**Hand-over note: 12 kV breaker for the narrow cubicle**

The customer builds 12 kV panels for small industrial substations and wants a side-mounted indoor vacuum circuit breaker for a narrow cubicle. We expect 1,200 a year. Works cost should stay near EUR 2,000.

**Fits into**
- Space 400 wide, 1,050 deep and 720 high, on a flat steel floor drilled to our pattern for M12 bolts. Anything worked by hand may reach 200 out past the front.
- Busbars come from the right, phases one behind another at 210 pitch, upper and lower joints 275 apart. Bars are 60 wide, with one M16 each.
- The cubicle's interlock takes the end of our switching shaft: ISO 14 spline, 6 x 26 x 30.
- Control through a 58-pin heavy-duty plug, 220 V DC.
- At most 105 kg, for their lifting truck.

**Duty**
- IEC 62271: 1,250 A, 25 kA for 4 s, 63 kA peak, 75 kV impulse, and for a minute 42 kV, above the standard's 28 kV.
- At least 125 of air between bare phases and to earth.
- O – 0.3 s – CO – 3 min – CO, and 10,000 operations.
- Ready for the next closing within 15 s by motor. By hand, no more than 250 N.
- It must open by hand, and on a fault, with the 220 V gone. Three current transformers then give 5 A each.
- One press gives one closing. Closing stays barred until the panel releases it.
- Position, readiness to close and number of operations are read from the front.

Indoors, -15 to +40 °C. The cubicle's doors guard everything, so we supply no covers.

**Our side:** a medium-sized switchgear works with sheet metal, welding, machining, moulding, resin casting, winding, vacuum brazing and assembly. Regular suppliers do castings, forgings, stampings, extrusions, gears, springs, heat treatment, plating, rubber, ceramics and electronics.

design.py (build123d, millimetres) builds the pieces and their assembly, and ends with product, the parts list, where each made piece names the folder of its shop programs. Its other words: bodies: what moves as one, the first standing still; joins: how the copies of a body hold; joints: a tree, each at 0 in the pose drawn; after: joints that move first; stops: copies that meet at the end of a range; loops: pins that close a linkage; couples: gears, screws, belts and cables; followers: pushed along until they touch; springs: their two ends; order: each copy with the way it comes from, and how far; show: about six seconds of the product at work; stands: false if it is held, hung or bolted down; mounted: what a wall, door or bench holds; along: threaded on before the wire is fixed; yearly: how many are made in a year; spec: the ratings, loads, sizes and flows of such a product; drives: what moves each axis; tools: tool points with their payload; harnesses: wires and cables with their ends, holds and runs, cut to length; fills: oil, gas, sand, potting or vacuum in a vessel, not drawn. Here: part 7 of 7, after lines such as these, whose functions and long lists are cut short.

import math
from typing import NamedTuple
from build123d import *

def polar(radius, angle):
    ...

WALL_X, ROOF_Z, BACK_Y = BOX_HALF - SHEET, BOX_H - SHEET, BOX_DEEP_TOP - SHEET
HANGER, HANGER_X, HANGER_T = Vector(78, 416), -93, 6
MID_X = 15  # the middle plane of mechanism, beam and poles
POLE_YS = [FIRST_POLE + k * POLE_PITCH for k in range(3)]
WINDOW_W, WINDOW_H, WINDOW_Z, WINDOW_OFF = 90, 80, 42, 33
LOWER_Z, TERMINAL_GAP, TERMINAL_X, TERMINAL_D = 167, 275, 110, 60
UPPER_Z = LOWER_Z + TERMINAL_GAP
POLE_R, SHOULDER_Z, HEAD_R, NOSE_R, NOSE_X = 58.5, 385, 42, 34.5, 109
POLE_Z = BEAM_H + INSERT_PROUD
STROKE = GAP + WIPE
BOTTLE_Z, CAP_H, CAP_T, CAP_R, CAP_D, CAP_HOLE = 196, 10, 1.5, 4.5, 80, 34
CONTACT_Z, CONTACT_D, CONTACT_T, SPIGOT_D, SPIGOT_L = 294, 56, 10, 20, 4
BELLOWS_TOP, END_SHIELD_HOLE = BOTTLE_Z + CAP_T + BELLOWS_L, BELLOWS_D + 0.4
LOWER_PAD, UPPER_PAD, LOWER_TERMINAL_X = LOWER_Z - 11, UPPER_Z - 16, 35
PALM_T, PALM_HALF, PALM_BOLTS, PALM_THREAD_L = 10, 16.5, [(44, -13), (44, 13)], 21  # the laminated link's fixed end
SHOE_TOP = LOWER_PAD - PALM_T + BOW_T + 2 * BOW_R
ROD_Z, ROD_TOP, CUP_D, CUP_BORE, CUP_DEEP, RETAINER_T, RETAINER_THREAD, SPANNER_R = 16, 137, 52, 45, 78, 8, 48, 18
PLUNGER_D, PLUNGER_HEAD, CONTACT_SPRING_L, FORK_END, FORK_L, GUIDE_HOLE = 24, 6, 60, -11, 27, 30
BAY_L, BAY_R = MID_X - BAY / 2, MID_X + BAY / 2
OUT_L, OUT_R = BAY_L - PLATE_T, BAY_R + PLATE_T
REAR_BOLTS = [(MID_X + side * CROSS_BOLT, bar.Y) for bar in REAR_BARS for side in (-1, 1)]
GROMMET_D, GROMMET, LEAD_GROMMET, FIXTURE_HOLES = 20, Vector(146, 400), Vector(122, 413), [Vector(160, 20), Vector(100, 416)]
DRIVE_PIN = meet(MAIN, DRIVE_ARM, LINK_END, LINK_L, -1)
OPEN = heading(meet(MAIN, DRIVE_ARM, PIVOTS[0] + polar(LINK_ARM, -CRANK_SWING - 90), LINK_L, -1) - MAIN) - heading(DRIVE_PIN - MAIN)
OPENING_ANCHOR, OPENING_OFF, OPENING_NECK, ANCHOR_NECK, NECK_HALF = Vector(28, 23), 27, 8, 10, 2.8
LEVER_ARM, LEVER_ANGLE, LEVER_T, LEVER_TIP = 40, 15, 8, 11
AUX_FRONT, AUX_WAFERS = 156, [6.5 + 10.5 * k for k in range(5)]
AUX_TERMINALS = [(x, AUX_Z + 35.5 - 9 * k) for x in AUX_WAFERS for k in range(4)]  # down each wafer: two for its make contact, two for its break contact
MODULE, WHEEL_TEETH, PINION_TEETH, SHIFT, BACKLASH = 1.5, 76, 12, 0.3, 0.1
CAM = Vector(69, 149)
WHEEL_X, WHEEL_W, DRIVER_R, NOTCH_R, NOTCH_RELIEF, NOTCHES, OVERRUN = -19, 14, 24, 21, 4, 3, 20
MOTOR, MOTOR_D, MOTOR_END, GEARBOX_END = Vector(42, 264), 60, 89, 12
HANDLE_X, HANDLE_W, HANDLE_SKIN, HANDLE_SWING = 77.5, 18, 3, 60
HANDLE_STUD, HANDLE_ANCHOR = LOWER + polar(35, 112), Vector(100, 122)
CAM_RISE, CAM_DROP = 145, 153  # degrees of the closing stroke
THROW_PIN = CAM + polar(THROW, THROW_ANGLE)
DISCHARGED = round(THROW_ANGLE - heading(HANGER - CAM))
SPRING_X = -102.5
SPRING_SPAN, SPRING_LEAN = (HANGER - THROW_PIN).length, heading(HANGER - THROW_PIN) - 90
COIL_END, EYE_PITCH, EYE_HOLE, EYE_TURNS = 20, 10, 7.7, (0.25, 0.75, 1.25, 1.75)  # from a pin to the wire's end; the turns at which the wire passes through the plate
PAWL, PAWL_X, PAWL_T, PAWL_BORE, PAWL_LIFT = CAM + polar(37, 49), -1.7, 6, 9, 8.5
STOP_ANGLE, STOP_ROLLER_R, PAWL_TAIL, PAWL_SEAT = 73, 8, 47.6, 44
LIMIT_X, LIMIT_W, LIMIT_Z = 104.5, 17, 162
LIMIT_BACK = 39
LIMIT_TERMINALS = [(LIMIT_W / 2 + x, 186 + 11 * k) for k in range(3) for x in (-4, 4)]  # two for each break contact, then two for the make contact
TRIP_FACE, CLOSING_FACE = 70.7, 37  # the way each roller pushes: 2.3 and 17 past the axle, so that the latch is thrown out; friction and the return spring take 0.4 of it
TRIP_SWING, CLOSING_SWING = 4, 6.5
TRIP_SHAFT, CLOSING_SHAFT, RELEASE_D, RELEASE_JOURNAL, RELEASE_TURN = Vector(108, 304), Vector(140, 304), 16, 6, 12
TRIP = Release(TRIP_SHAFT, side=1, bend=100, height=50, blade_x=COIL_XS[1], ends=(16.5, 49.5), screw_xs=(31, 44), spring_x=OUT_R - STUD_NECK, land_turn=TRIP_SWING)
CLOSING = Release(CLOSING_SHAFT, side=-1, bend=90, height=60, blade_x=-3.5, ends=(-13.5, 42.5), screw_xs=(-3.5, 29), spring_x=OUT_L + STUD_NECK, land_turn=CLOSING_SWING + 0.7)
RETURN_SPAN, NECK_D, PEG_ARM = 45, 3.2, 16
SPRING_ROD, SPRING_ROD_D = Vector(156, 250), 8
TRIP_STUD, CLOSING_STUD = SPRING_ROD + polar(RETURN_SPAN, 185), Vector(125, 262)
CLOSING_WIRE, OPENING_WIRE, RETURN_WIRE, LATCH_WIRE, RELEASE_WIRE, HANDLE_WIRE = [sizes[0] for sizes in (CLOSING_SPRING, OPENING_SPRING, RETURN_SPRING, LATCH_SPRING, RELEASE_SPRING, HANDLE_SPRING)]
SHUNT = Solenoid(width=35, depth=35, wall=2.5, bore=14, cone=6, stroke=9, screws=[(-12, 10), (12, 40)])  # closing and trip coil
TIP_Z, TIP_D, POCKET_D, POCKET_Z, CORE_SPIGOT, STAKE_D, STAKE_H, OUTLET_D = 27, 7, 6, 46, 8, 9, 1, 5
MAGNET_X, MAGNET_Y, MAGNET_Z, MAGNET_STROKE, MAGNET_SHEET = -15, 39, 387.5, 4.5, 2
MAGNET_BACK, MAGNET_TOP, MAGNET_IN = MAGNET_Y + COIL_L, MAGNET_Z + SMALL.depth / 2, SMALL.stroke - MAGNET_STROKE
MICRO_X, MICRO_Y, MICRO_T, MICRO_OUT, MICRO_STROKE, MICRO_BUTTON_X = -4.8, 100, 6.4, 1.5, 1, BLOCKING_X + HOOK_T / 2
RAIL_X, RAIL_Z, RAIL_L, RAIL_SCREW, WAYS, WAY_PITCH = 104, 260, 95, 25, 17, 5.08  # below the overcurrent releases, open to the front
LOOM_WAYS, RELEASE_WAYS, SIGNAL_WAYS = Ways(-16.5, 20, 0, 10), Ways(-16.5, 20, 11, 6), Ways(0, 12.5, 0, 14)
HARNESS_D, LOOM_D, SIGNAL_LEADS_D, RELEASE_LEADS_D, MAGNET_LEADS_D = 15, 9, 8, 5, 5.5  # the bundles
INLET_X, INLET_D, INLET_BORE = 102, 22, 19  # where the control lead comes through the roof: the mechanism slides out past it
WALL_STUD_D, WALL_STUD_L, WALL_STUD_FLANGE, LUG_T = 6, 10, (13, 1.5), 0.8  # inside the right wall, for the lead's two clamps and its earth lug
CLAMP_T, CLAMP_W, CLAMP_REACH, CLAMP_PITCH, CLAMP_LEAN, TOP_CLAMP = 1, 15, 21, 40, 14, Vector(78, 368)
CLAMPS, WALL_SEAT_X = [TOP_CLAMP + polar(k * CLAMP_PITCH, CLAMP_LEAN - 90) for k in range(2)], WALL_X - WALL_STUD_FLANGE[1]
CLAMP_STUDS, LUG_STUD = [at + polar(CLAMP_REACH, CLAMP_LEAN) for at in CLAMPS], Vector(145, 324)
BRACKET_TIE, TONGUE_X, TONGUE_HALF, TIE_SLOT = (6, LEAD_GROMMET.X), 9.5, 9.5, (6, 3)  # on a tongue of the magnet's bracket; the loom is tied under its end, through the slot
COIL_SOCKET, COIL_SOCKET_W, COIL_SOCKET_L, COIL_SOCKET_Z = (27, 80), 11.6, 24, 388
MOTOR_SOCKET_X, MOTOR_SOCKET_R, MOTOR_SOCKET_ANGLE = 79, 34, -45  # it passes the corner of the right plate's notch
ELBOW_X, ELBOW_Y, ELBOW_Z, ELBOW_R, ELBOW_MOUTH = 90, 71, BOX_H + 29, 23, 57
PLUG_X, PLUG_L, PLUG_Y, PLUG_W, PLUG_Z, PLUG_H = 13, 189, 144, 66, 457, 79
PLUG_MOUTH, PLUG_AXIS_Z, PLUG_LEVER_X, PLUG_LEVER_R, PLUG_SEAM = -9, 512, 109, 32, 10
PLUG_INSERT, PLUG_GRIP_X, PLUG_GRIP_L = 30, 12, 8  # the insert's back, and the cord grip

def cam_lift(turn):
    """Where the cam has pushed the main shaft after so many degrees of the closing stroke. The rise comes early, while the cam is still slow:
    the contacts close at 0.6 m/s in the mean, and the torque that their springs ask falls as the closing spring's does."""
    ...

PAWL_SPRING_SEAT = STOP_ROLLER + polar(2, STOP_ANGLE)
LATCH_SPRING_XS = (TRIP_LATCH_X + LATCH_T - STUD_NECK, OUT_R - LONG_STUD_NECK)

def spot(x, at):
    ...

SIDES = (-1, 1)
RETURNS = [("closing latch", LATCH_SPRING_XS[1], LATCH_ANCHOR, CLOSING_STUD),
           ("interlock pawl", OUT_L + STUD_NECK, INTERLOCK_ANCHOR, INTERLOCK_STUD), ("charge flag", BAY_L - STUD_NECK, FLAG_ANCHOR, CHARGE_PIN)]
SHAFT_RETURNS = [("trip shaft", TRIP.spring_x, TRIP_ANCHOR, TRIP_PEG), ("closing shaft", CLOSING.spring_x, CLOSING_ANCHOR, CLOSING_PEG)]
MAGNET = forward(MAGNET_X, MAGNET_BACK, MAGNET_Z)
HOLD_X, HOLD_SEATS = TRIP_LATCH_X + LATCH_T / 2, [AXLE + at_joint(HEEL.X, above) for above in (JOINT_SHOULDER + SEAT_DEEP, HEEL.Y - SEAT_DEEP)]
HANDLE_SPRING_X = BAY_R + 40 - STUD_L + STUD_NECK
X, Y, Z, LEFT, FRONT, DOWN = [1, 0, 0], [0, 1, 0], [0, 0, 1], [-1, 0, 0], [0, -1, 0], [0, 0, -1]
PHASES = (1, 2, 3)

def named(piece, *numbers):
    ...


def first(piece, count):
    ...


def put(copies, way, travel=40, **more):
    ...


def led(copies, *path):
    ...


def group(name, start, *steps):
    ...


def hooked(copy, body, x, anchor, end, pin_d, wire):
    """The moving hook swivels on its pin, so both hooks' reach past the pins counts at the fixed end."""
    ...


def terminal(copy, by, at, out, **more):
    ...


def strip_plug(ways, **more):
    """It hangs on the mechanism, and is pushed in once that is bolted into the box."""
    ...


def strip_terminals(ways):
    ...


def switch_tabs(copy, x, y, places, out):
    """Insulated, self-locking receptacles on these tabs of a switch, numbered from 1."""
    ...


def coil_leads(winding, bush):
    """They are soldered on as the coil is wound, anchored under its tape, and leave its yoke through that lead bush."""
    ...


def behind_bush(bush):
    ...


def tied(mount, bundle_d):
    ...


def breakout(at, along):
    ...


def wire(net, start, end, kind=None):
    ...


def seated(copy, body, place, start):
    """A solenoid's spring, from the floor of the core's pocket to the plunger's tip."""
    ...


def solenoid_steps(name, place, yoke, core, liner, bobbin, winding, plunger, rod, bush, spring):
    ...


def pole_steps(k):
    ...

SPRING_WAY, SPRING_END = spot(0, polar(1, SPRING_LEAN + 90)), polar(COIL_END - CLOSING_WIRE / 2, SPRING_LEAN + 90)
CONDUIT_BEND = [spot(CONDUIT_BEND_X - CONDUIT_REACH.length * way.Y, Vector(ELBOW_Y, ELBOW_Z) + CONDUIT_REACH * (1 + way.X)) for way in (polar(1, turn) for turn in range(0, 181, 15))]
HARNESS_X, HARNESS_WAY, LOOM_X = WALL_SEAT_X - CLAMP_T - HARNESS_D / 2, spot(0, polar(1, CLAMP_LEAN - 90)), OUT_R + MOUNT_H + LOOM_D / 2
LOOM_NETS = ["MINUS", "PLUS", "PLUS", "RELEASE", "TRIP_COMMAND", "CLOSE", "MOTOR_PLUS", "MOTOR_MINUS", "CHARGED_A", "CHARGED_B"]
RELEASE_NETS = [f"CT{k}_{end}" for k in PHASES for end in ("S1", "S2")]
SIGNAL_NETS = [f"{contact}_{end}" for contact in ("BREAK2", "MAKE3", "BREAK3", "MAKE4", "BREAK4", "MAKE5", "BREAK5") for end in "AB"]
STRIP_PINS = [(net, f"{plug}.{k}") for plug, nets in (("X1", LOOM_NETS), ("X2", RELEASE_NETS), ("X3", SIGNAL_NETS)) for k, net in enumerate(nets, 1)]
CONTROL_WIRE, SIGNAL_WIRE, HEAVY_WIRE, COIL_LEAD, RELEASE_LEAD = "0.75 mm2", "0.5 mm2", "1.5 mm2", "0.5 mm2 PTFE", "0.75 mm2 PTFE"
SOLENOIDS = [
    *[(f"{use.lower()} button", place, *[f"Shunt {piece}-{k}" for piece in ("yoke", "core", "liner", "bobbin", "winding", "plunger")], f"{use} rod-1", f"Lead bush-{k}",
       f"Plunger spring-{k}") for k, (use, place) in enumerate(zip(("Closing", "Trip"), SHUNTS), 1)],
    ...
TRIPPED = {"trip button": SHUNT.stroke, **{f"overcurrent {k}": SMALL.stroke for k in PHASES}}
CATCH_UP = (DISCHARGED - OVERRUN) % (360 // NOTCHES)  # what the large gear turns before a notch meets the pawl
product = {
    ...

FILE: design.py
    "followers": [
        {"joint": "closing latch", "between": ["Closing latch-1", "Stop roller-1"], "toward": -1},
        {"joint": "holding pawl", "between": ["Holding pawl-1", "Main roller-1"], "toward": -1},
        {"joint": "overcurrent lever", "between": ["Overcurrent lever-1", *named("Overcurrent rod", 2, 3)], "toward": -1},
        {"joint": "interlock pawl", "between": ["Interlock peg-1", "Position flag-1"], "toward": 1},
        {"joint": "closing dog", "between": ["Dog stud-1", "Closing rod-1"], "toward": -1},
        {"joint": "closing shaft", "between": ["Closing paddle-1", "Dog stud-1", "Closing latch-1"], "toward": -1},
        {"joint": "trip shaft", "between": ["Trip paddle-1", "Trip rod-1", "Overcurrent rod-1", "Overcurrent lever-1", "Trip latch-1"], "toward": -1},
        {"joint": "blocking pawl", "between": ["Blocking pawl-1", "Magnet plunger-1", "Closing paddle-1"], "toward": -1},
        {"joint": "microswitch", "between": ["Microswitch button-1", "Blocking pawl-1"], "toward": -1},
        {"joint": "pawl", "between": ["Pawl-1", "Large gear-1", "Knock-off pin-1"], "toward": -1},
        *[{"joint": f"contact {k}", "between": [f"Moving contact-{k}", f"Fixed contact-{k}"], "toward": 1} for k in PHASES],
        {"joint": "damper", "between": ["Damper rod-1", "Side lever-2"], "toward": 1},
        {"joint": "feeler", "between": ["Feeler-1", "Spring crank-1"], "toward": -1},
        {"joint": "charge flag", "between": ["Spring stud-2", "Feeler-1"], "toward": 1},
        {"joint": "limit switch", "between": ["Limit plunger-1", "Limit cam-1"], "toward": 1},
    ],
    "springs": [
        {"copy": "Closing spring-1", "from": ["spring head", spot(SPRING_X, HANGER - SPRING_END)], "to": ["spring foot", spot(SPRING_X, THROW_PIN + SPRING_END)]},
        *[hooked(f"Opening spring-{k}", "main shaft", MID_X + side * OPENING_OFF, OPENING_ANCHOR, DRIVE_PIN, (ANCHOR_NECK + OPENING_NECK) / 2, OPENING_WIRE) for k, side in enumerate(SIDES, 1)],
        hooked("Handle spring-1", "handle", HANDLE_SPRING_X, HANDLE_ANCHOR, HANDLE_STUD, NECK_D, HANDLE_WIRE),
        hooked("Latch spring-1", "trip latch", LATCH_SPRING_XS[0], SPRING_ROD, TRIP_STUD, NECK_D, LATCH_WIRE),
        *[hooked(f"Return spring-{k}", *ends, NECK_D, RETURN_WIRE) for k, ends in enumerate(RETURNS, 1)],
        *[hooked(f"Release spring-{k}", *ends, NECK_D, RELEASE_WIRE) for k, ends in enumerate(SHAFT_RETURNS, 1)],
        *[seated(spring, body, place, TIP_Z + MAGNET_IN * (place is MAGNET)) for body, place, *_, spring in SOLENOIDS],
        {"copy": "Pawl spring-1", "from": ["camshaft", spot(PAWL_X + PAWL_T / 2, PAWL_SPRING_SEAT)], "to": ["pawl", spot(PAWL_X + PAWL_T / 2, CAM + polar(PAWL_SEAT, STOP_ANGLE))]},
        {"copy": "Pawl spring-2", "from": ["trip latch", spot(HOLD_X, HOLD_SEATS[0])], "to": ["holding pawl", spot(HOLD_X, HOLD_SEATS[1])]},
        *[spring for k, y in zip(PHASES, POLE_YS) for spring in (
            {"copy": f"Contact spring-{k}", "from": [f"plunger {k}", [MID_X, y, POLE_Z + ROD_Z + CUP_DEEP - CONTACT_SPRING_L]], "to": [f"contact {k}", [MID_X, y, POLE_Z + ROD_Z + CUP_DEEP]]},
            {"copy": f"Bellows-{k}", "from": ["frame", [MID_X, y, POLE_Z + BOTTLE_Z + CAP_T]], "to": [f"contact {k}", [MID_X, y, POLE_Z + BELLOWS_TOP]]},
            {"copy": f"Laminated link-{k}", "from": ["frame", [MID_X, y, POLE_Z + LOWER_PAD - PALM_T]], "to": [f"contact {k}", [MID_X, y, POLE_Z + SHOE_TOP]]})],
    ],
    "drives": [
        # 6 N m at 70 rpm through 44:20 and 76:12 at 80%; the closing spring asks 42 N m at most
        {"joint": "large gear", "by": ["Gearmotor-1", "Gearmotor shaft-1"], "rated": 66, "peak": 132, "speed": 30, "brake": False},
        # Solenoids: rated is the pull at the start of the stroke, peak that near its end. The trip latch lies on its catch with 97 N, so tripping asks 0.19 N m at a friction of 0.15:
        # 6.5 N of the trip coil, which gives 10 N at 70% of its volts, and 15 N of the top overcurrent release from half its stroke on, where it gives 21 N
        *[{"joint": f"{use} button", "by": [f"Shunt winding-{k}", f"Shunt plunger-{k}"], "rated": 21, "peak": 44, "speed": 900, "brake": False} for k, use in enumerate(("closing", "trip"), 1)],
        *[{"joint": f"overcurrent {k}", "by": [f"Overcurrent winding-{k}", f"Overcurrent plunger-{k}"], "rated": 11, "peak": 33, "speed": 900, "brake": False} for k in PHASES],
        {"joint": "blocking magnet", "by": ["Magnet winding-1", "Magnet plunger-1"], "rated": 1, "peak": 4.5, "speed": 200, "brake": False},
    ],
    # Each terminal carries the end of a busbar
    "tools": [{"on": f"{piece}-{k}", "at": [MID_X + TERMINAL_X, y, POLE_Z + z], "payload_kg": 5} for piece, z in (("Upper terminal", UPPER_Z), ("Lower terminal", LOWER_Z)) for k, y in zip(PHASES, POLE_YS)],
    "stands": False,
    "mounted": ["Base plate-1"],
    # Main circuit, 12 kV 1250 A from the panel's busbars: upper terminal, fixed stem, contacts, moving stem, laminated link, lower terminal. The frame is earthed at its M12 stud.
    # All else comes from the panel through the control plug and lead to the terminal strip. The panel fuses control, motor and each free contact with 4 A at most.
    #   220 V DC         minus to J1.1 and plus to J1.2 of the board; from J1.3 the plus goes back to the panel's command contacts
    #   220 V DC 0.33 A  trip: first make contact of the auxiliary switch, J1.5, diode, J2.4 and 3, trip coil
    #   220 V DC 0.33 A  close: J1.6, diode, anti-pumping relay; from J1.10 through the first break contact of the auxiliary switch, which cuts it, and the limit switch's
    #                    first break contact (shut when charged) to J1.7; microswitch (J2.7 and 8), which only carries it; closing coil (J2.6 and 5)
    #   220 V DC 4 mA    anti-pumping: the second make contact of the auxiliary switch (J1.9 and 8) pulls the relay in, which holds until the command ends
    #   220 V DC 11 mA   release to close: J1.4, diode, J2.2 and 1, blocking magnet
    #   220 V DC 0.6 A   the limit switch's make contact (held shut by the cam until the spring is charged), motor
    #   5 A AC           three current transformers, which the panel's relay unshunts on a fault; one overcurrent release each
    #   free, 2 A        spring charged: the limit switch's second break contact; closed and open: three make and four break contacts of the auxiliary switch
    # The control lead belongs to the box. All other harnesses are laid on the mechanism on the bench, and only X1, X2 and X3 join them to it. Each wire is numbered at both ends
    "harnesses": [
        # Crimped into the plug, drawn through conduit and elbow with its ferrules and lug, and clamped to the right wall, out of the mechanism's way
        {"name": "Control lead", "after": "Plug-1",
         "ends": {"X0": terminal("Plug-1", "heavy-duty 58", (PLUG_X + PLUG_L / 2, PLUG_Y, PLUG_Z + PLUG_INSERT), Z, drawn="Plug-1", amps=16),
                  "X1": strip_terminals(LOOM_WAYS), "X2": strip_terminals(RELEASE_WAYS), "X3": strip_terminals(SIGNAL_WAYS),
                  "earth": terminal("Wall stud-3", f"ring M{WALL_STUD_D}", spot(WALL_SEAT_X, LUG_STUD), FRONT, row=LEFT)},
         "holds": {**{f"clamp {k}": {"by": f"Harness clamp-{k}", "at": spot(HARNESS_X, at), "along": HARNESS_WAY} for k, at in enumerate(CLAMPS, 1)},
                   "grip": {"by": "Plug-1", "at": [PLUG_GRIP_X, PLUG_Y, PLUG_AXIS_Z], "along": LEFT}, "elbow": breakout((ELBOW_MOUTH, ELBOW_Y, ELBOW_Z), X),
                   "fork": breakout((HARNESS_X, 96, 280), DOWN)},
         "runs": [["X0", 115, "grip"],
                  {"via": ["grip", 305, *CONDUIT_BEND, "elbow"], "in": "Conduit-1"},
                  {"via": ["elbow", 128, [ELBOW_X, ELBOW_Y, ELBOW_Z - 12], [INLET_X, ELBOW_Y, ROOF_Z], "clamp 1", CLAMP_PITCH, "clamp 2", 50, "fork"], "cover": "ties"},
                  ["fork", 60, "X1"], ["fork", 55, "X3"], ["clamp 2", 70, "X2"], ["clamp 2", 58, "earth"]],
         "wires": [*[wire(net, f"X0.{k}", pin) for k, (net, pin) in enumerate(STRIP_PINS, 1)], wire("PE", "X0.58", "earth.1")]},
        # J1's plug is screwed on after the ferrules have gone through both grommets
        {"name": "Mechanism loom", "after": "Carrier screw-2",
         "ends": {"X1": strip_plug(LOOM_WAYS), "J1": {"board": "Control board-1", "ref": "J1", "exit": X, "fitted_in_place": True},
                  "aux": switch_tabs("Auxiliary switch-1", OUT_R, AUX_FRONT, AUX_TERMINALS[:6], FRONT), "limit": switch_tabs("Limit switch-1", LIMIT_X, LIMIT_BACK, LIMIT_TERMINALS, Y),
                  "motor": terminal("Gearmotor-1", "Mini-Fit 2", spot(MOTOR_SOCKET_X, MOTOR + polar(MOTOR_SOCKET_R, MOTOR_SOCKET_ANGLE)), spot(0, polar(1, MOTOR_SOCKET_ANGLE)),
                                    row=spot(0, polar(1, MOTOR_SOCKET_ANGLE + 90)))},
         "holds": {**{f"tie {k}": tied(k, LOOM_D) for k in range(1, 6)}, "tee": breakout((LOOM_X, 86, RAIL_Z + LOOM_WAYS.z), Z), "fork": breakout((100, 88, 200), [0.5, -1, 0.2]),
                   "right": breakout(spot(BAY_R, GROMMET), X), "left": breakout(spot(BAY_L, GROMMET), X),
                   "bridge": {"tie": "Magnet bracket-1", "at": [TONGUE_X, GROMMET.X, MAGNET_TOP - LOOM_D / 2 - 1], "along": X}},
         "runs": [{"via": ["tie 1", 32, "tee", 33.5, "tie 2", 58.6, "tie 3", 47.5, "tie 4"], "cover": "ties"}, {"via": ["tie 4", 44, spot(LOOM_X, GROMMET), "right"], "cover": "ties", "dressed": True},
                  {"via": ["right", 56, "bridge", 45, "left"], "cover": "spiral"}, {"via": ["left", 44, spot(2 * MID_X - LOOM_X, GROMMET), "tie 5"], "cover": "ties", "dressed": True}, ["tie 5", 60, "J1"],
                  ["tee", 44, "X1"], ["tie 1", 32, "fork", 38, "limit"], ["fork", 46, "motor"], {"via": ["tie 1", 70, "aux"], "cover": "ties"}],
         "wires": [*[wire(LOOM_NETS[k - 1], f"X1.{k}", f"J1.{k}") for k in (1, 2, 3, 4, 6)],
                   wire("TRIP_COMMAND", "X1.5", "aux.1"), wire("TRIP", "aux.2", "J1.5"),
                   wire("READY", "J1.10", "aux.3"), wire("BREAKER_OPEN", "aux.4", "limit.1"), wire("OPEN", "limit.2", "J1.7"),
                   wire("COMMAND", "J1.9", "aux.5"), wire("HOLD", "aux.6", "J1.8"),
                   wire("MOTOR_PLUS", "X1.7", "limit.5"), wire("MOTOR", "limit.6", "motor.1"), wire("MOTOR_MINUS", "motor.2", "X1.8"),
                   wire("CHARGED_A", "X1.9", "limit.3"), wire("CHARGED_B", "limit.4", "X1.10")]},
        {"name": "Release leads", "after": "Carrier screw-2",
         "ends": {"X2": strip_plug(RELEASE_WAYS, fitted_in_place=True), **{f"release {k}": coil_leads(f"Overcurrent winding-{k}", k + 2) for k in PHASES}},
         "holds": {"tie": tied(8, RELEASE_LEADS_D), "fork": breakout((104, 77, 325), DOWN)},
         "runs": [["release 3", 64, behind_bush(5), "fork", 40, "tie", 44, "X2"], ["release 2", 30, behind_bush(4), "fork"], ["release 1", 38, behind_bush(3), "tie"]],
         "wires": [wire(net, f"X2.{k + 1}", f"release {k // 2 + 1}.{k % 2 + 1}", RELEASE_LEAD) for k, net in enumerate(RELEASE_NETS)]},
        {"name": "Signal leads", "after": "Carrier screw-2",
         "ends": {"X3": strip_plug(SIGNAL_WAYS), "aux": switch_tabs("Auxiliary switch-1", OUT_R, AUX_FRONT, AUX_TERMINALS[6:], FRONT)},
         "holds": {"tie": tied(9, SIGNAL_LEADS_D)},
         "runs": [["X3", 62, "tie", 48, "aux"]],
         "wires": [wire(net, f"X3.{k}", f"aux.{k}") for k, net in enumerate(SIGNAL_NETS, 1)]},
        # It comes with the magnet's bracket, and passes over the pawls; J2's plug is screwed on behind the grommet
        {"name": "Magnet leads", "after": "Board screw-4",
         "ends": {"J2": {"board": "Control board-1", "ref": "J2", "exit": X, "fitted_in_place": True}, "magnet": coil_leads("Magnet winding-1", 6),
                  "microswitch": terminal("Microswitch-1", "lead", (MICRO_X + 10, MICRO_Y - 5, MAGNET_TOP - MICRO_T / 2), X, row=Y, pitch=2),
                  "X4": terminal("Coil socket-1", "Mini-Fit 2x2", (*COIL_SOCKET, COIL_SOCKET_Z + COIL_SOCKET_L), Z, row=X, drawn="Coil socket-1")},
         "holds": {"tie 6": tied(6, MAGNET_LEADS_D), "tie 7": tied(7, MAGNET_LEADS_D), "fork": breakout((24, 110, 395), [0.3, 0.8, 0.5])},
         "runs": [["J2", 78, "tie 7"], {"via": ["tie 7", 121, spot(OUT_L, LEAD_GROMMET), "tie 6"], "cover": "sleeve"}, ["tie 6", 57, "X4"],
                  ["tie 6", 28, "fork"], ["magnet", 48, behind_bush(6), "fork"], ["fork", 27, "microswitch"]],
         "wires": [wire(net, f"J2.{k}", pin, COIL_LEAD) for k, (net, pin) in enumerate((
             ("MINUS", "magnet.2"), ("MAGNET", "magnet.1"), ("MINUS", "X4.1"), ("TRIP_COIL", "X4.2"), ("MINUS", "X4.3"), ("CLOSING_COIL", "X4.4"),
             ("OPEN", "microswitch.1"), ("CLOSING_COIL", "microswitch.2")), 1)]},
        # The shelf with its two coils has a plug of its own, reached from the front
        {"name": "Coil leads", "after": "Board screw-4",
         "ends": {"X4": terminal("Coil socket-1", "Mini-Fit 2x2", (*COIL_SOCKET, COIL_SOCKET_Z), DOWN, row=X, fitted_in_place=True),
                  "closing": coil_leads("Shunt winding-1", 1), "trip": coil_leads("Shunt winding-2", 2)},
         "runs": [["closing", 46, behind_bush(1), "X4"], ["trip", 48, behind_bush(2), "X4"]],
         "wires": [wire(net, f"X4.{k}", pin, COIL_LEAD) for k, (net, pin) in enumerate((("MINUS", "trip.2"), ("TRIP_COIL", "trip.1"), ("MINUS", "closing.2"), ("CLOSING_COIL", "closing.1")), 1)]},
    ],
    "fills": [{"in": f"Ceramic-{2 * k}", "of": "vacuum", "litres": 0.5} for k in PHASES],
    # Screws, nuts, rod studs and cup retainers go in with medium thread locker; gears, pins, latches and the cam are greased.
    # The seats of the earth bolt and the fixing bolts are masked from the powder, so that they earth the mechanism; so are both faces of the beam's top round each foot bolt, which clamps bare steel.
    # The wall studs are capped with their flanges, so that the earth lug lies on bare metal.
    "order": [
        group("hood", "Hood-1", put("Spring hanger-1", DOWN), put(first("Rail nut", 2), Y)), group("right wall", "Right wall-1", put(first("Wall stud", 3), LEFT)),
        *[group(f"bulkhead {k}", f"Bulkhead-{k}", put([f"Left crank bracket-{k}", f"Right crank bracket-{k}"], Y)) for k in PHASES],
        {"put": ["Base plate-1"]}, put(first("Cover nut", 2), Y), put("Left wall-1", Z), put("@right wall", Z), put("@hood", Z, 450),
        put("Beam side-1", LEFT), put("Beam end plate-1", Y), *[put(f"@bulkhead {k}", X, 200) for k in PHASES], put("Beam side-2", X), put("Beam top-1", Y, 700),
        led("Earth bolt-1", [0, -65, 0], [0, 0, -40], [100, 0, 0]), put("Earth washer-1", Y), put("Earth nut-1", Y),
        put(first("Plunger guide", 3), Z), put(first("Guide circlip", 3), DOWN, 160), put("Bearing housing-1", LEFT), put("Bearing housing-2", X),
        put("Rail-1", FRONT, 180), put(first("Rail screw", 2), FRONT, 180), put("Terminal strip-1", FRONT, 180),
        *[led(copies, [0, 0, 25], [0, -210, 0]) for copies in ("Damper shim-1", ["Damper-1", "Damper rod-1"])], put(first("Damper screw", 2), DOWN),
        # The control lead is drawn in, wired and clamped while the box is empty
        put("Roof grommet-1", DOWN), put("Elbow-1", Z), put(first("Elbow screw", 4), DOWN), put("Conduit-1", LEFT), put(["Plug-1", "Plug lever-1", *first("Plug rivet", 2)], X),
        *[led(copies, [-40, 0, 0], [0, -170, 0]) for copies in (first("Harness clamp", 2), first("Clamp washer", 3), first("Clamp nut", 3))],

        # Linkage, through the floor and the slots
        *[step for k in PHASES for step in (group(f"crank {k}", f"Bell crank-{k}", put(f"Crank bush-{k}", LEFT)), led(f"@crank {k}", [0, 0, -10], [0, 35, 0], [0, 0, -140]))],
        put(first("Pivot pin", 3), X, 120), put(first("Pivot clip", 6), DOWN, 25),
        put(first("Drive bar", 2), FRONT, 760), put(first("Bar pin", 3), X, 110), put(first("Bar clip", 3), [0, -1, -1], 20),

        # Mechanism, built up on its left plate
        group("main roller", "Main roller-1", put("Roller bearing-1", LEFT), put("Roller bearing-2", X)),
        group("main lever", "Main lever-1", put(["Roller pin-1", "Spring pin-1"], X), put("@main roller", X), put("Drive link-1", X), put("Link spacer-1", X), put("Drive link-2", X),
              put("Main lever-2", X), put(first("Lever clip", 2) + first("Hook clip", 2), [0, 1, -1], 20)),
        group("large gear", "Large gear-1", put("Gear bush-1", X)),
        group("cam", "Cam-1", put("Stop roller pin-1", X), put("Stop roller-1", X), put("Stop roller clip-1", Z), put("Pawl-1", LEFT), put("Pawl pin-1", LEFT), put("Pawl spring-1", LEFT)),
        group("camshaft", "Camshaft-1", put(["Cam key-1", "Sprag key-1"], Y), put("@cam", LEFT, 120), put("@large gear", LEFT, 100)),
        group("trip latch", "Trip latch-1", put(["Latch bearing-1", "Spring stud-1"], LEFT),
              *[put(copy, spot(0, polar(-1, TRIP_FACE))) for copy in ("Pawl spring-2", "Holding pawl-1")], put("Holding pin-1", X)),
        group("closing latch", "Closing latch-1", put(["Latch bearing-2", "Latch stud-1"], X)),
        group("closing dog", "Closing dog-1", put("Dog stud-1", X)),
        group("interlock pawl", "Interlock pawl-1", put(["Spring stud-6", "Interlock peg-1"], LEFT), put("@closing dog", LEFT), put("Dog pin-1", LEFT)),
        group("latches", "Latch axle-1", *[put(copy, X, 80) for copy in ("Latch washer-1", "Latch ring-1", "@trip latch", "Latch ring-2", "Latch ring-3", "@closing latch", "Latch ring-4",
                                                                         "Latch washer-2", "Latch spacer-1")]),
        group("trip shaft", "Trip shaft-1", put("Release stud-1", spot(0, polar(1, RELEASE_TURN - 90))),
              *[put(copies, spot(0, polar(1, TRIP.turn + 90))) for copies in ("Trip paddle-1", named("Paddle screw", 3, 4))]),
        group("closing shaft", "Closing shaft-1", put("Release stud-2", spot(0, polar(1, RELEASE_TURN + 90))),
              *[put(copies, spot(0, polar(1, CLOSING.turn - 90))) for copies in ("Closing paddle-1", first("Paddle screw", 2))]),
        *[step for solenoid in SOLENOIDS for step in solenoid_steps(*solenoid)],
        group("coils", "Coil shelf-1", put(first("Shelf nut", 2), X), put(named("Shelf nut", 3, 4), LEFT), put("Cover nut-3", Y),
              put("@closing button", Z), put("@trip button", Z), put(first("Coil screw", 4), DOWN), put(first("Push button", 2), FRONT)),
        group("magnet", "Magnet bracket-1", put(["Microswitch-1", "Microswitch button-1"], DOWN), put(first("Microswitch screw", 2), DOWN), put("@blocking magnet", DOWN), put(first("Magnet screw", 2), Z),
              put("Coil socket-1", DOWN), put("Tie mount-6", Z), put("Tie mount screw-6", Z)),
        group("board carrier", "Board carrier-1", put([*first("Board standoff", 4), "Tie standoff-1"], Y), put("Tie mount-7", FRONT), put("Tie mount screw-7", FRONT)),
        group("backstop", "Backstop housing-1", put("Roller clutch-1", X)),
        *[group(f"spring end {k}", f"Spring plate-{k}", put(f"Spring boss-{k}", way), put(f"Boss bush-{k}", back)) for k, way, back in ((1, X, LEFT), (2, LEFT, X))],
        group("closing spring", "Closing spring-1", *[put(f"@spring end {k}", spot(0, polar(side, SPRING_LEAN + 90)), 40, lead=EYE_PITCH, at=spot(SPRING_X, HANGER)) for k, side in enumerate(SIDES, 1)]),
        group("right plate", "Right plate-1", put(["Needle housing-2", "Sprag housing-1", "Spring stud-3", "Latch stud-2", "Knock-off pin-1"], LEFT),
              put(["Needle bearing outer-2", "Needle bearing inner-2"], LEFT), put(named("Pinion bearing", 3, 4), LEFT), put(["Sprag bearing outer-1", "Sprag bearing inner-1"], LEFT), put("Ring key-1", LEFT),
              put(["Handle stop-1", "Handle anchor-1", "Lever post-1", "Grommet-2"], X, 90),
              *[put(f"{piece}-{k}", way) for piece in ("Stop washer", "Stop nut") for k, way in ((1, X), (2, LEFT))],
              put("Release pad-1", X), *[put(f"@overcurrent {k}", X) for k in PHASES], put(first("Release screw", 6), LEFT),
              put(["Auxiliary switch-1", "Auxiliary plunger-1"], X), put(first("Auxiliary screw", 2), LEFT), put("Switch block-1", X), put(first("Block screw", 2), LEFT),
              put(first("Clamp post", 2), X), put(named("Tie mount", 1, 2, 3, 4, 8, 9), X), put(first("Tie mount screw", 4) + first("Clamp screw", 2), X)),
        group("limit switch", "Switch carrier-1", put(["Limit switch-1", "Limit plunger-1"], X), put(first("Switch screw", 2), X)),
        # The hub is honed in the handle before the clutch goes in. The handle is moulded round its core, not pushed on
        group("handle", "Handle core-1", put("Handle-1", X), put("Handle hub-1", LEFT), put(["Handle clutch-1", "Handle stud-1"], X)),
        group("spring crank", "Spring crank-1", put("Crank pin-1", X, 60)),
        group("position flag", "Position flag-1", put("Position link-1", LEFT), put("Counter link-1", X), put(first("Flag pin", 2), X), put(first("Link clip", 2), Y, 20),
              put("Side lever-1", X), put("Side lever pin-1", X), put("Link clip-3", DOWN)),
        group("charge flag", "Charge flag-1", put("Spring stud-2", LEFT)),
        group("counter", "Counter bracket-1", put(["Counter-1", "Counter lever-1"], DOWN), put(first("Counter screw", 2), Y)),

        group("mechanism", "Left plate-1", put(["Needle housing-1", *named("Pinion bearing", 1, 2), *named("Spring stud", 4, 5), "Pawl post-1"], X), put(["Needle bearing outer-1", "Needle bearing inner-1"], X),
              put(["Cam housing-1", *first("Flag post", 2), "Feeler post-1", "Spring stud-7", *named("Grommet", 1, 3)], LEFT),
              put("Cam bearing-1", LEFT), put("@backstop", LEFT), put(first("Backstop screw", 2), X),
              put("@counter", LEFT), put(["Bracket screw-1", "Short bracket screw-1"], LEFT), put("Bracket nut-1", X),
              put(["Gearmotor-1", "Gearmotor shaft-1"], X), put(first("Motor screw", 3), LEFT), put("@magnet", X), put(first("Magnet bracket screw", 2), X),
              put(first("Fixing bar", 3), X), put(named("Plate screw", 1, 3, 4), LEFT),
              put("@camshaft", X, 160), put(["Upper pinion-1", "Lower pinion-1"], X, 180), put(first("Pinion sleeve", 2), X, 130),
              put("Shaft spacer-1", X, 160), put("@latches", X, 160), put(["Spring rod-1", "Latch stop-1"], X, 160), put("@interlock pawl", X, 60), led("@closing shaft", [8, 0, 0], [0, 60, 20]), put("Peg-1", LEFT, 50),
              put("Pawl washer-1", X), put("Blocking pawl-1", X), put("Post clip-2", Y, 15), put("@trip shaft", X, 160),
              put("@coils", FRONT, 140), put(first("Shelf screw", 2), LEFT), led("@main lever", [0, 0, -18], [160, 0, 0]), put("Shaft spacer-2", X),
              put("@right plate", X, 140), put(named("Plate screw", 5, 7) + first("Pad screw", 2), X), led("Plate screw-8", [20, 0, 0], [0, 30, 0]),
              put(["Latch spring-1", *first("Return spring", 2), *first("Release spring", 2)], Y, 100),
              put("Overcurrent lever-1", X), put("Post clip-1", Y), put("Side lever-2", DOWN), led("Side lever pin-2", [-15, 0, 0], [0, 40, 0]), put("Link clip-5", DOWN),
              put("Intermediate gear-1", LEFT), put("Pinion clip-1", FRONT, 20), put("Motor pinion-1", LEFT), put("Motor clip-1", Y),
              put("Crank washer-1", LEFT), put("@position flag", LEFT), put("@charge flag", LEFT), put("Feeler-1", LEFT), put([*first("Flag clip", 2), "Post clip-3"], Y, 12), put("Link clip-4", DOWN, 20),
              put("Return spring-3", LEFT), put("@spring crank", LEFT), put("Crank dowel-1", Y),
              put("Tie mount-5", LEFT), put("Tie mount screw-5", LEFT), put("@board carrier", LEFT), put(first("Board carrier screw", 2), LEFT, 100),
              led("Control board-1", [0, -10, 0], [-80, 0, 0]), put(first("Board screw", 4), FRONT),
              put("Limit cam-1", X), put("Cam dowel-1", Y), put("@limit switch", X), put(first("Carrier screw", 2), FRONT, 60),
              put("@closing spring", LEFT), put("Boss clip-1", FRONT),  # after the wiring, as it covers the board
              put("@handle", X), put("Handle washer-1", X), put("Pinion clip-2", FRONT), put("Handle spring-1", X),
              put(named("Fixing shim", 3, 4, 5, 6), Y)),  # gauged from the walls' bores; grease keeps them on the bars
        # The main shaft goes in first and locates the mechanism; then the roof is shimmed and the bolts are tightened
        put("@mechanism", FRONT, 350), put("Main shaft-1", X, 300), put(["Main bearing outer-1", "Main bearing inner-1"], LEFT), put(["Main bearing outer-2", "Main bearing inner-2"], X),
        put("Shaft shim-1", LEFT), put("Shaft circlip-1", LEFT), put("Shaft circlip-2", X), put(first("Lever set screw", 2), spot(0, polar(-1, LEVER_ANGLE)), 8),
        put(first("Fixing shim", 2), FRONT, 50), put(first("Fixing washer", 2), Z), put(first("Fixing bolt", 2), Z),
        *[led(f"{piece}-{k}", [0, 45, 0], [0, 0, WINDOW_Z + WINDOW_H / 2 - z], [math.copysign(100, x - MID_X), 0, 0])
          for piece in ("Fixing washer", "Fixing bolt") for k, (x, z) in enumerate(REAR_BOLTS, 3)],
        put("Hanger pin-1", LEFT, 60), put("Boss clip-2", FRONT, 100),
        led("Anchor rod-1", [0, 0, 15], [0, -50, 0]), *[led(f"{piece}-{k}", [side * 25, 0, 0], [0, 0, 15], [0, -50, 0]) for piece in ("Anchor washer", "Anchor bolt") for k, side in enumerate(SIDES, 1)],
        # The opening springs go in nearly level, between anchor rod and lower pinion, before the front bar shuts that way
        put(first("Opening spring", 2), spot(0, polar(-1, 5.5)), 210, turn={"at": spot(MID_X, OPENING_ANCHOR + (DRIVE_PIN - OPENING_ANCHOR) * 0.65), "axis": X, "angle": -15}),
        put("Front bar-1", FRONT), *[led(f"Plate screw-{k}", [side * 20, 0, 0], [0, -40, 0]) for k, side in zip((2, 6), SIDES)],
        led("Bar pin-4", [35, 0, 0], [0, -10, 20], [100, 0, 0]), put("Bar clip-4", [0, -1, -1], 20),

        # Poles. Once they are pinned, each one's wipe is set at its plunger through the beam's window, and the lock nut tightened
        *[step for k in PHASES for step in (*pole_steps(k), put(f"@pole {k}", Z, 80))],
        put(first("Foot washer", 12), DOWN, 160), put(first("Foot bolt", 12), DOWN, 180), put(first("Rod pin", 3), X, 110), put(first("Rod clip", 3), DOWN, 20),
        put("Hatch-1", Y), put(first("Hatch screw", 2), Y), put(first("Cover washer", 2), FRONT), put(first("Cover screw", 2), FRONT),
    ],
    "show": [
        {"move": TRIPPED, "seconds": 0.3},
        {"move": {"trip latch": TRIP_SWING}, "seconds": 0.15},
        {"move": {"main shaft": OPEN}, "seconds": 0.6},
        {"move": {"trip latch": 0}, "seconds": 0.15},
        {"move": {**dict.fromkeys(TRIPPED, 0), "blocking magnet": MAGNET_STROKE}, "seconds": 0.3},
        {"move": {"closing button": SHUNT.stroke}, "seconds": 0.3},
        *[{"move": {"camshaft": turn, "main shaft": cam_lift(turn + 0.3)}, "seconds": 0.07, "steady": True} for turn in range(5, CAM_RISE + 1, 10)],
        {"move": {"camshaft": DISCHARGED}, "seconds": 0.3, "steady": True},
        {"move": {"main shaft": 0, "closing button": 0}, "seconds": 0.2},
        {"move": {"handle": HANDLE_SWING, "large gear": HANDLE_SWING * PINION_TEETH / WHEEL_TEETH}, "seconds": 0.7},
        {"move": {"handle": 0}, "seconds": 0.5},
        {"move": {"large gear": CATCH_UP}, "seconds": 0.2, "steady": True},
        {"move": {"large gear": CATCH_UP + 360 - DISCHARGED, "camshaft": 360}, "seconds": 1.7, "steady": True},
        {"move": {"large gear": CATCH_UP + 360 - DISCHARGED + OVERRUN}, "seconds": 0.2, "steady": True},
    ],
    "spec": {
        "grams": 85000,
        "volts": 12000, "amps": 1250, "hz": 50, "ka": 25, "bil_kv": 75, "watts_lost": 165, "cooling": "AN", "ip": "IP00",
        "mates": [*[[f"{piece}-{k}", "M16"] for piece in ("Upper terminal", "Lower terminal") for k in PHASES],
                  ["Earth bolt-1", "stud M12"], ["Rail-1", "DIN rail"], ["Terminal strip-1", "DIN foot"]],
        "swap": {"pull": FRONT, "grip": "Right wall-1", "release": "screws", "live": False, "tools": True},
        "work": [{"drive": "main shaft", "by": "spring", "out": "plunger 1", "travel": STROKE}],
        "loads": [
            *[{"on": f"Fixed contact-{k}", "newtons": 2200, "way": Z} for k in PHASES],
            {"on": "Pole body-2", "newtons": 900, "way": Y, "at": [MID_X, POLE_YS[1] - POLE_R, POLE_Z + CONTACT_Z]},  # between the phases, at 63 kA peak
            {"joint": "handle", "newtons": 250},  # the most that IEC 62271-1 lets a charging handle ask
        ],
    },
}
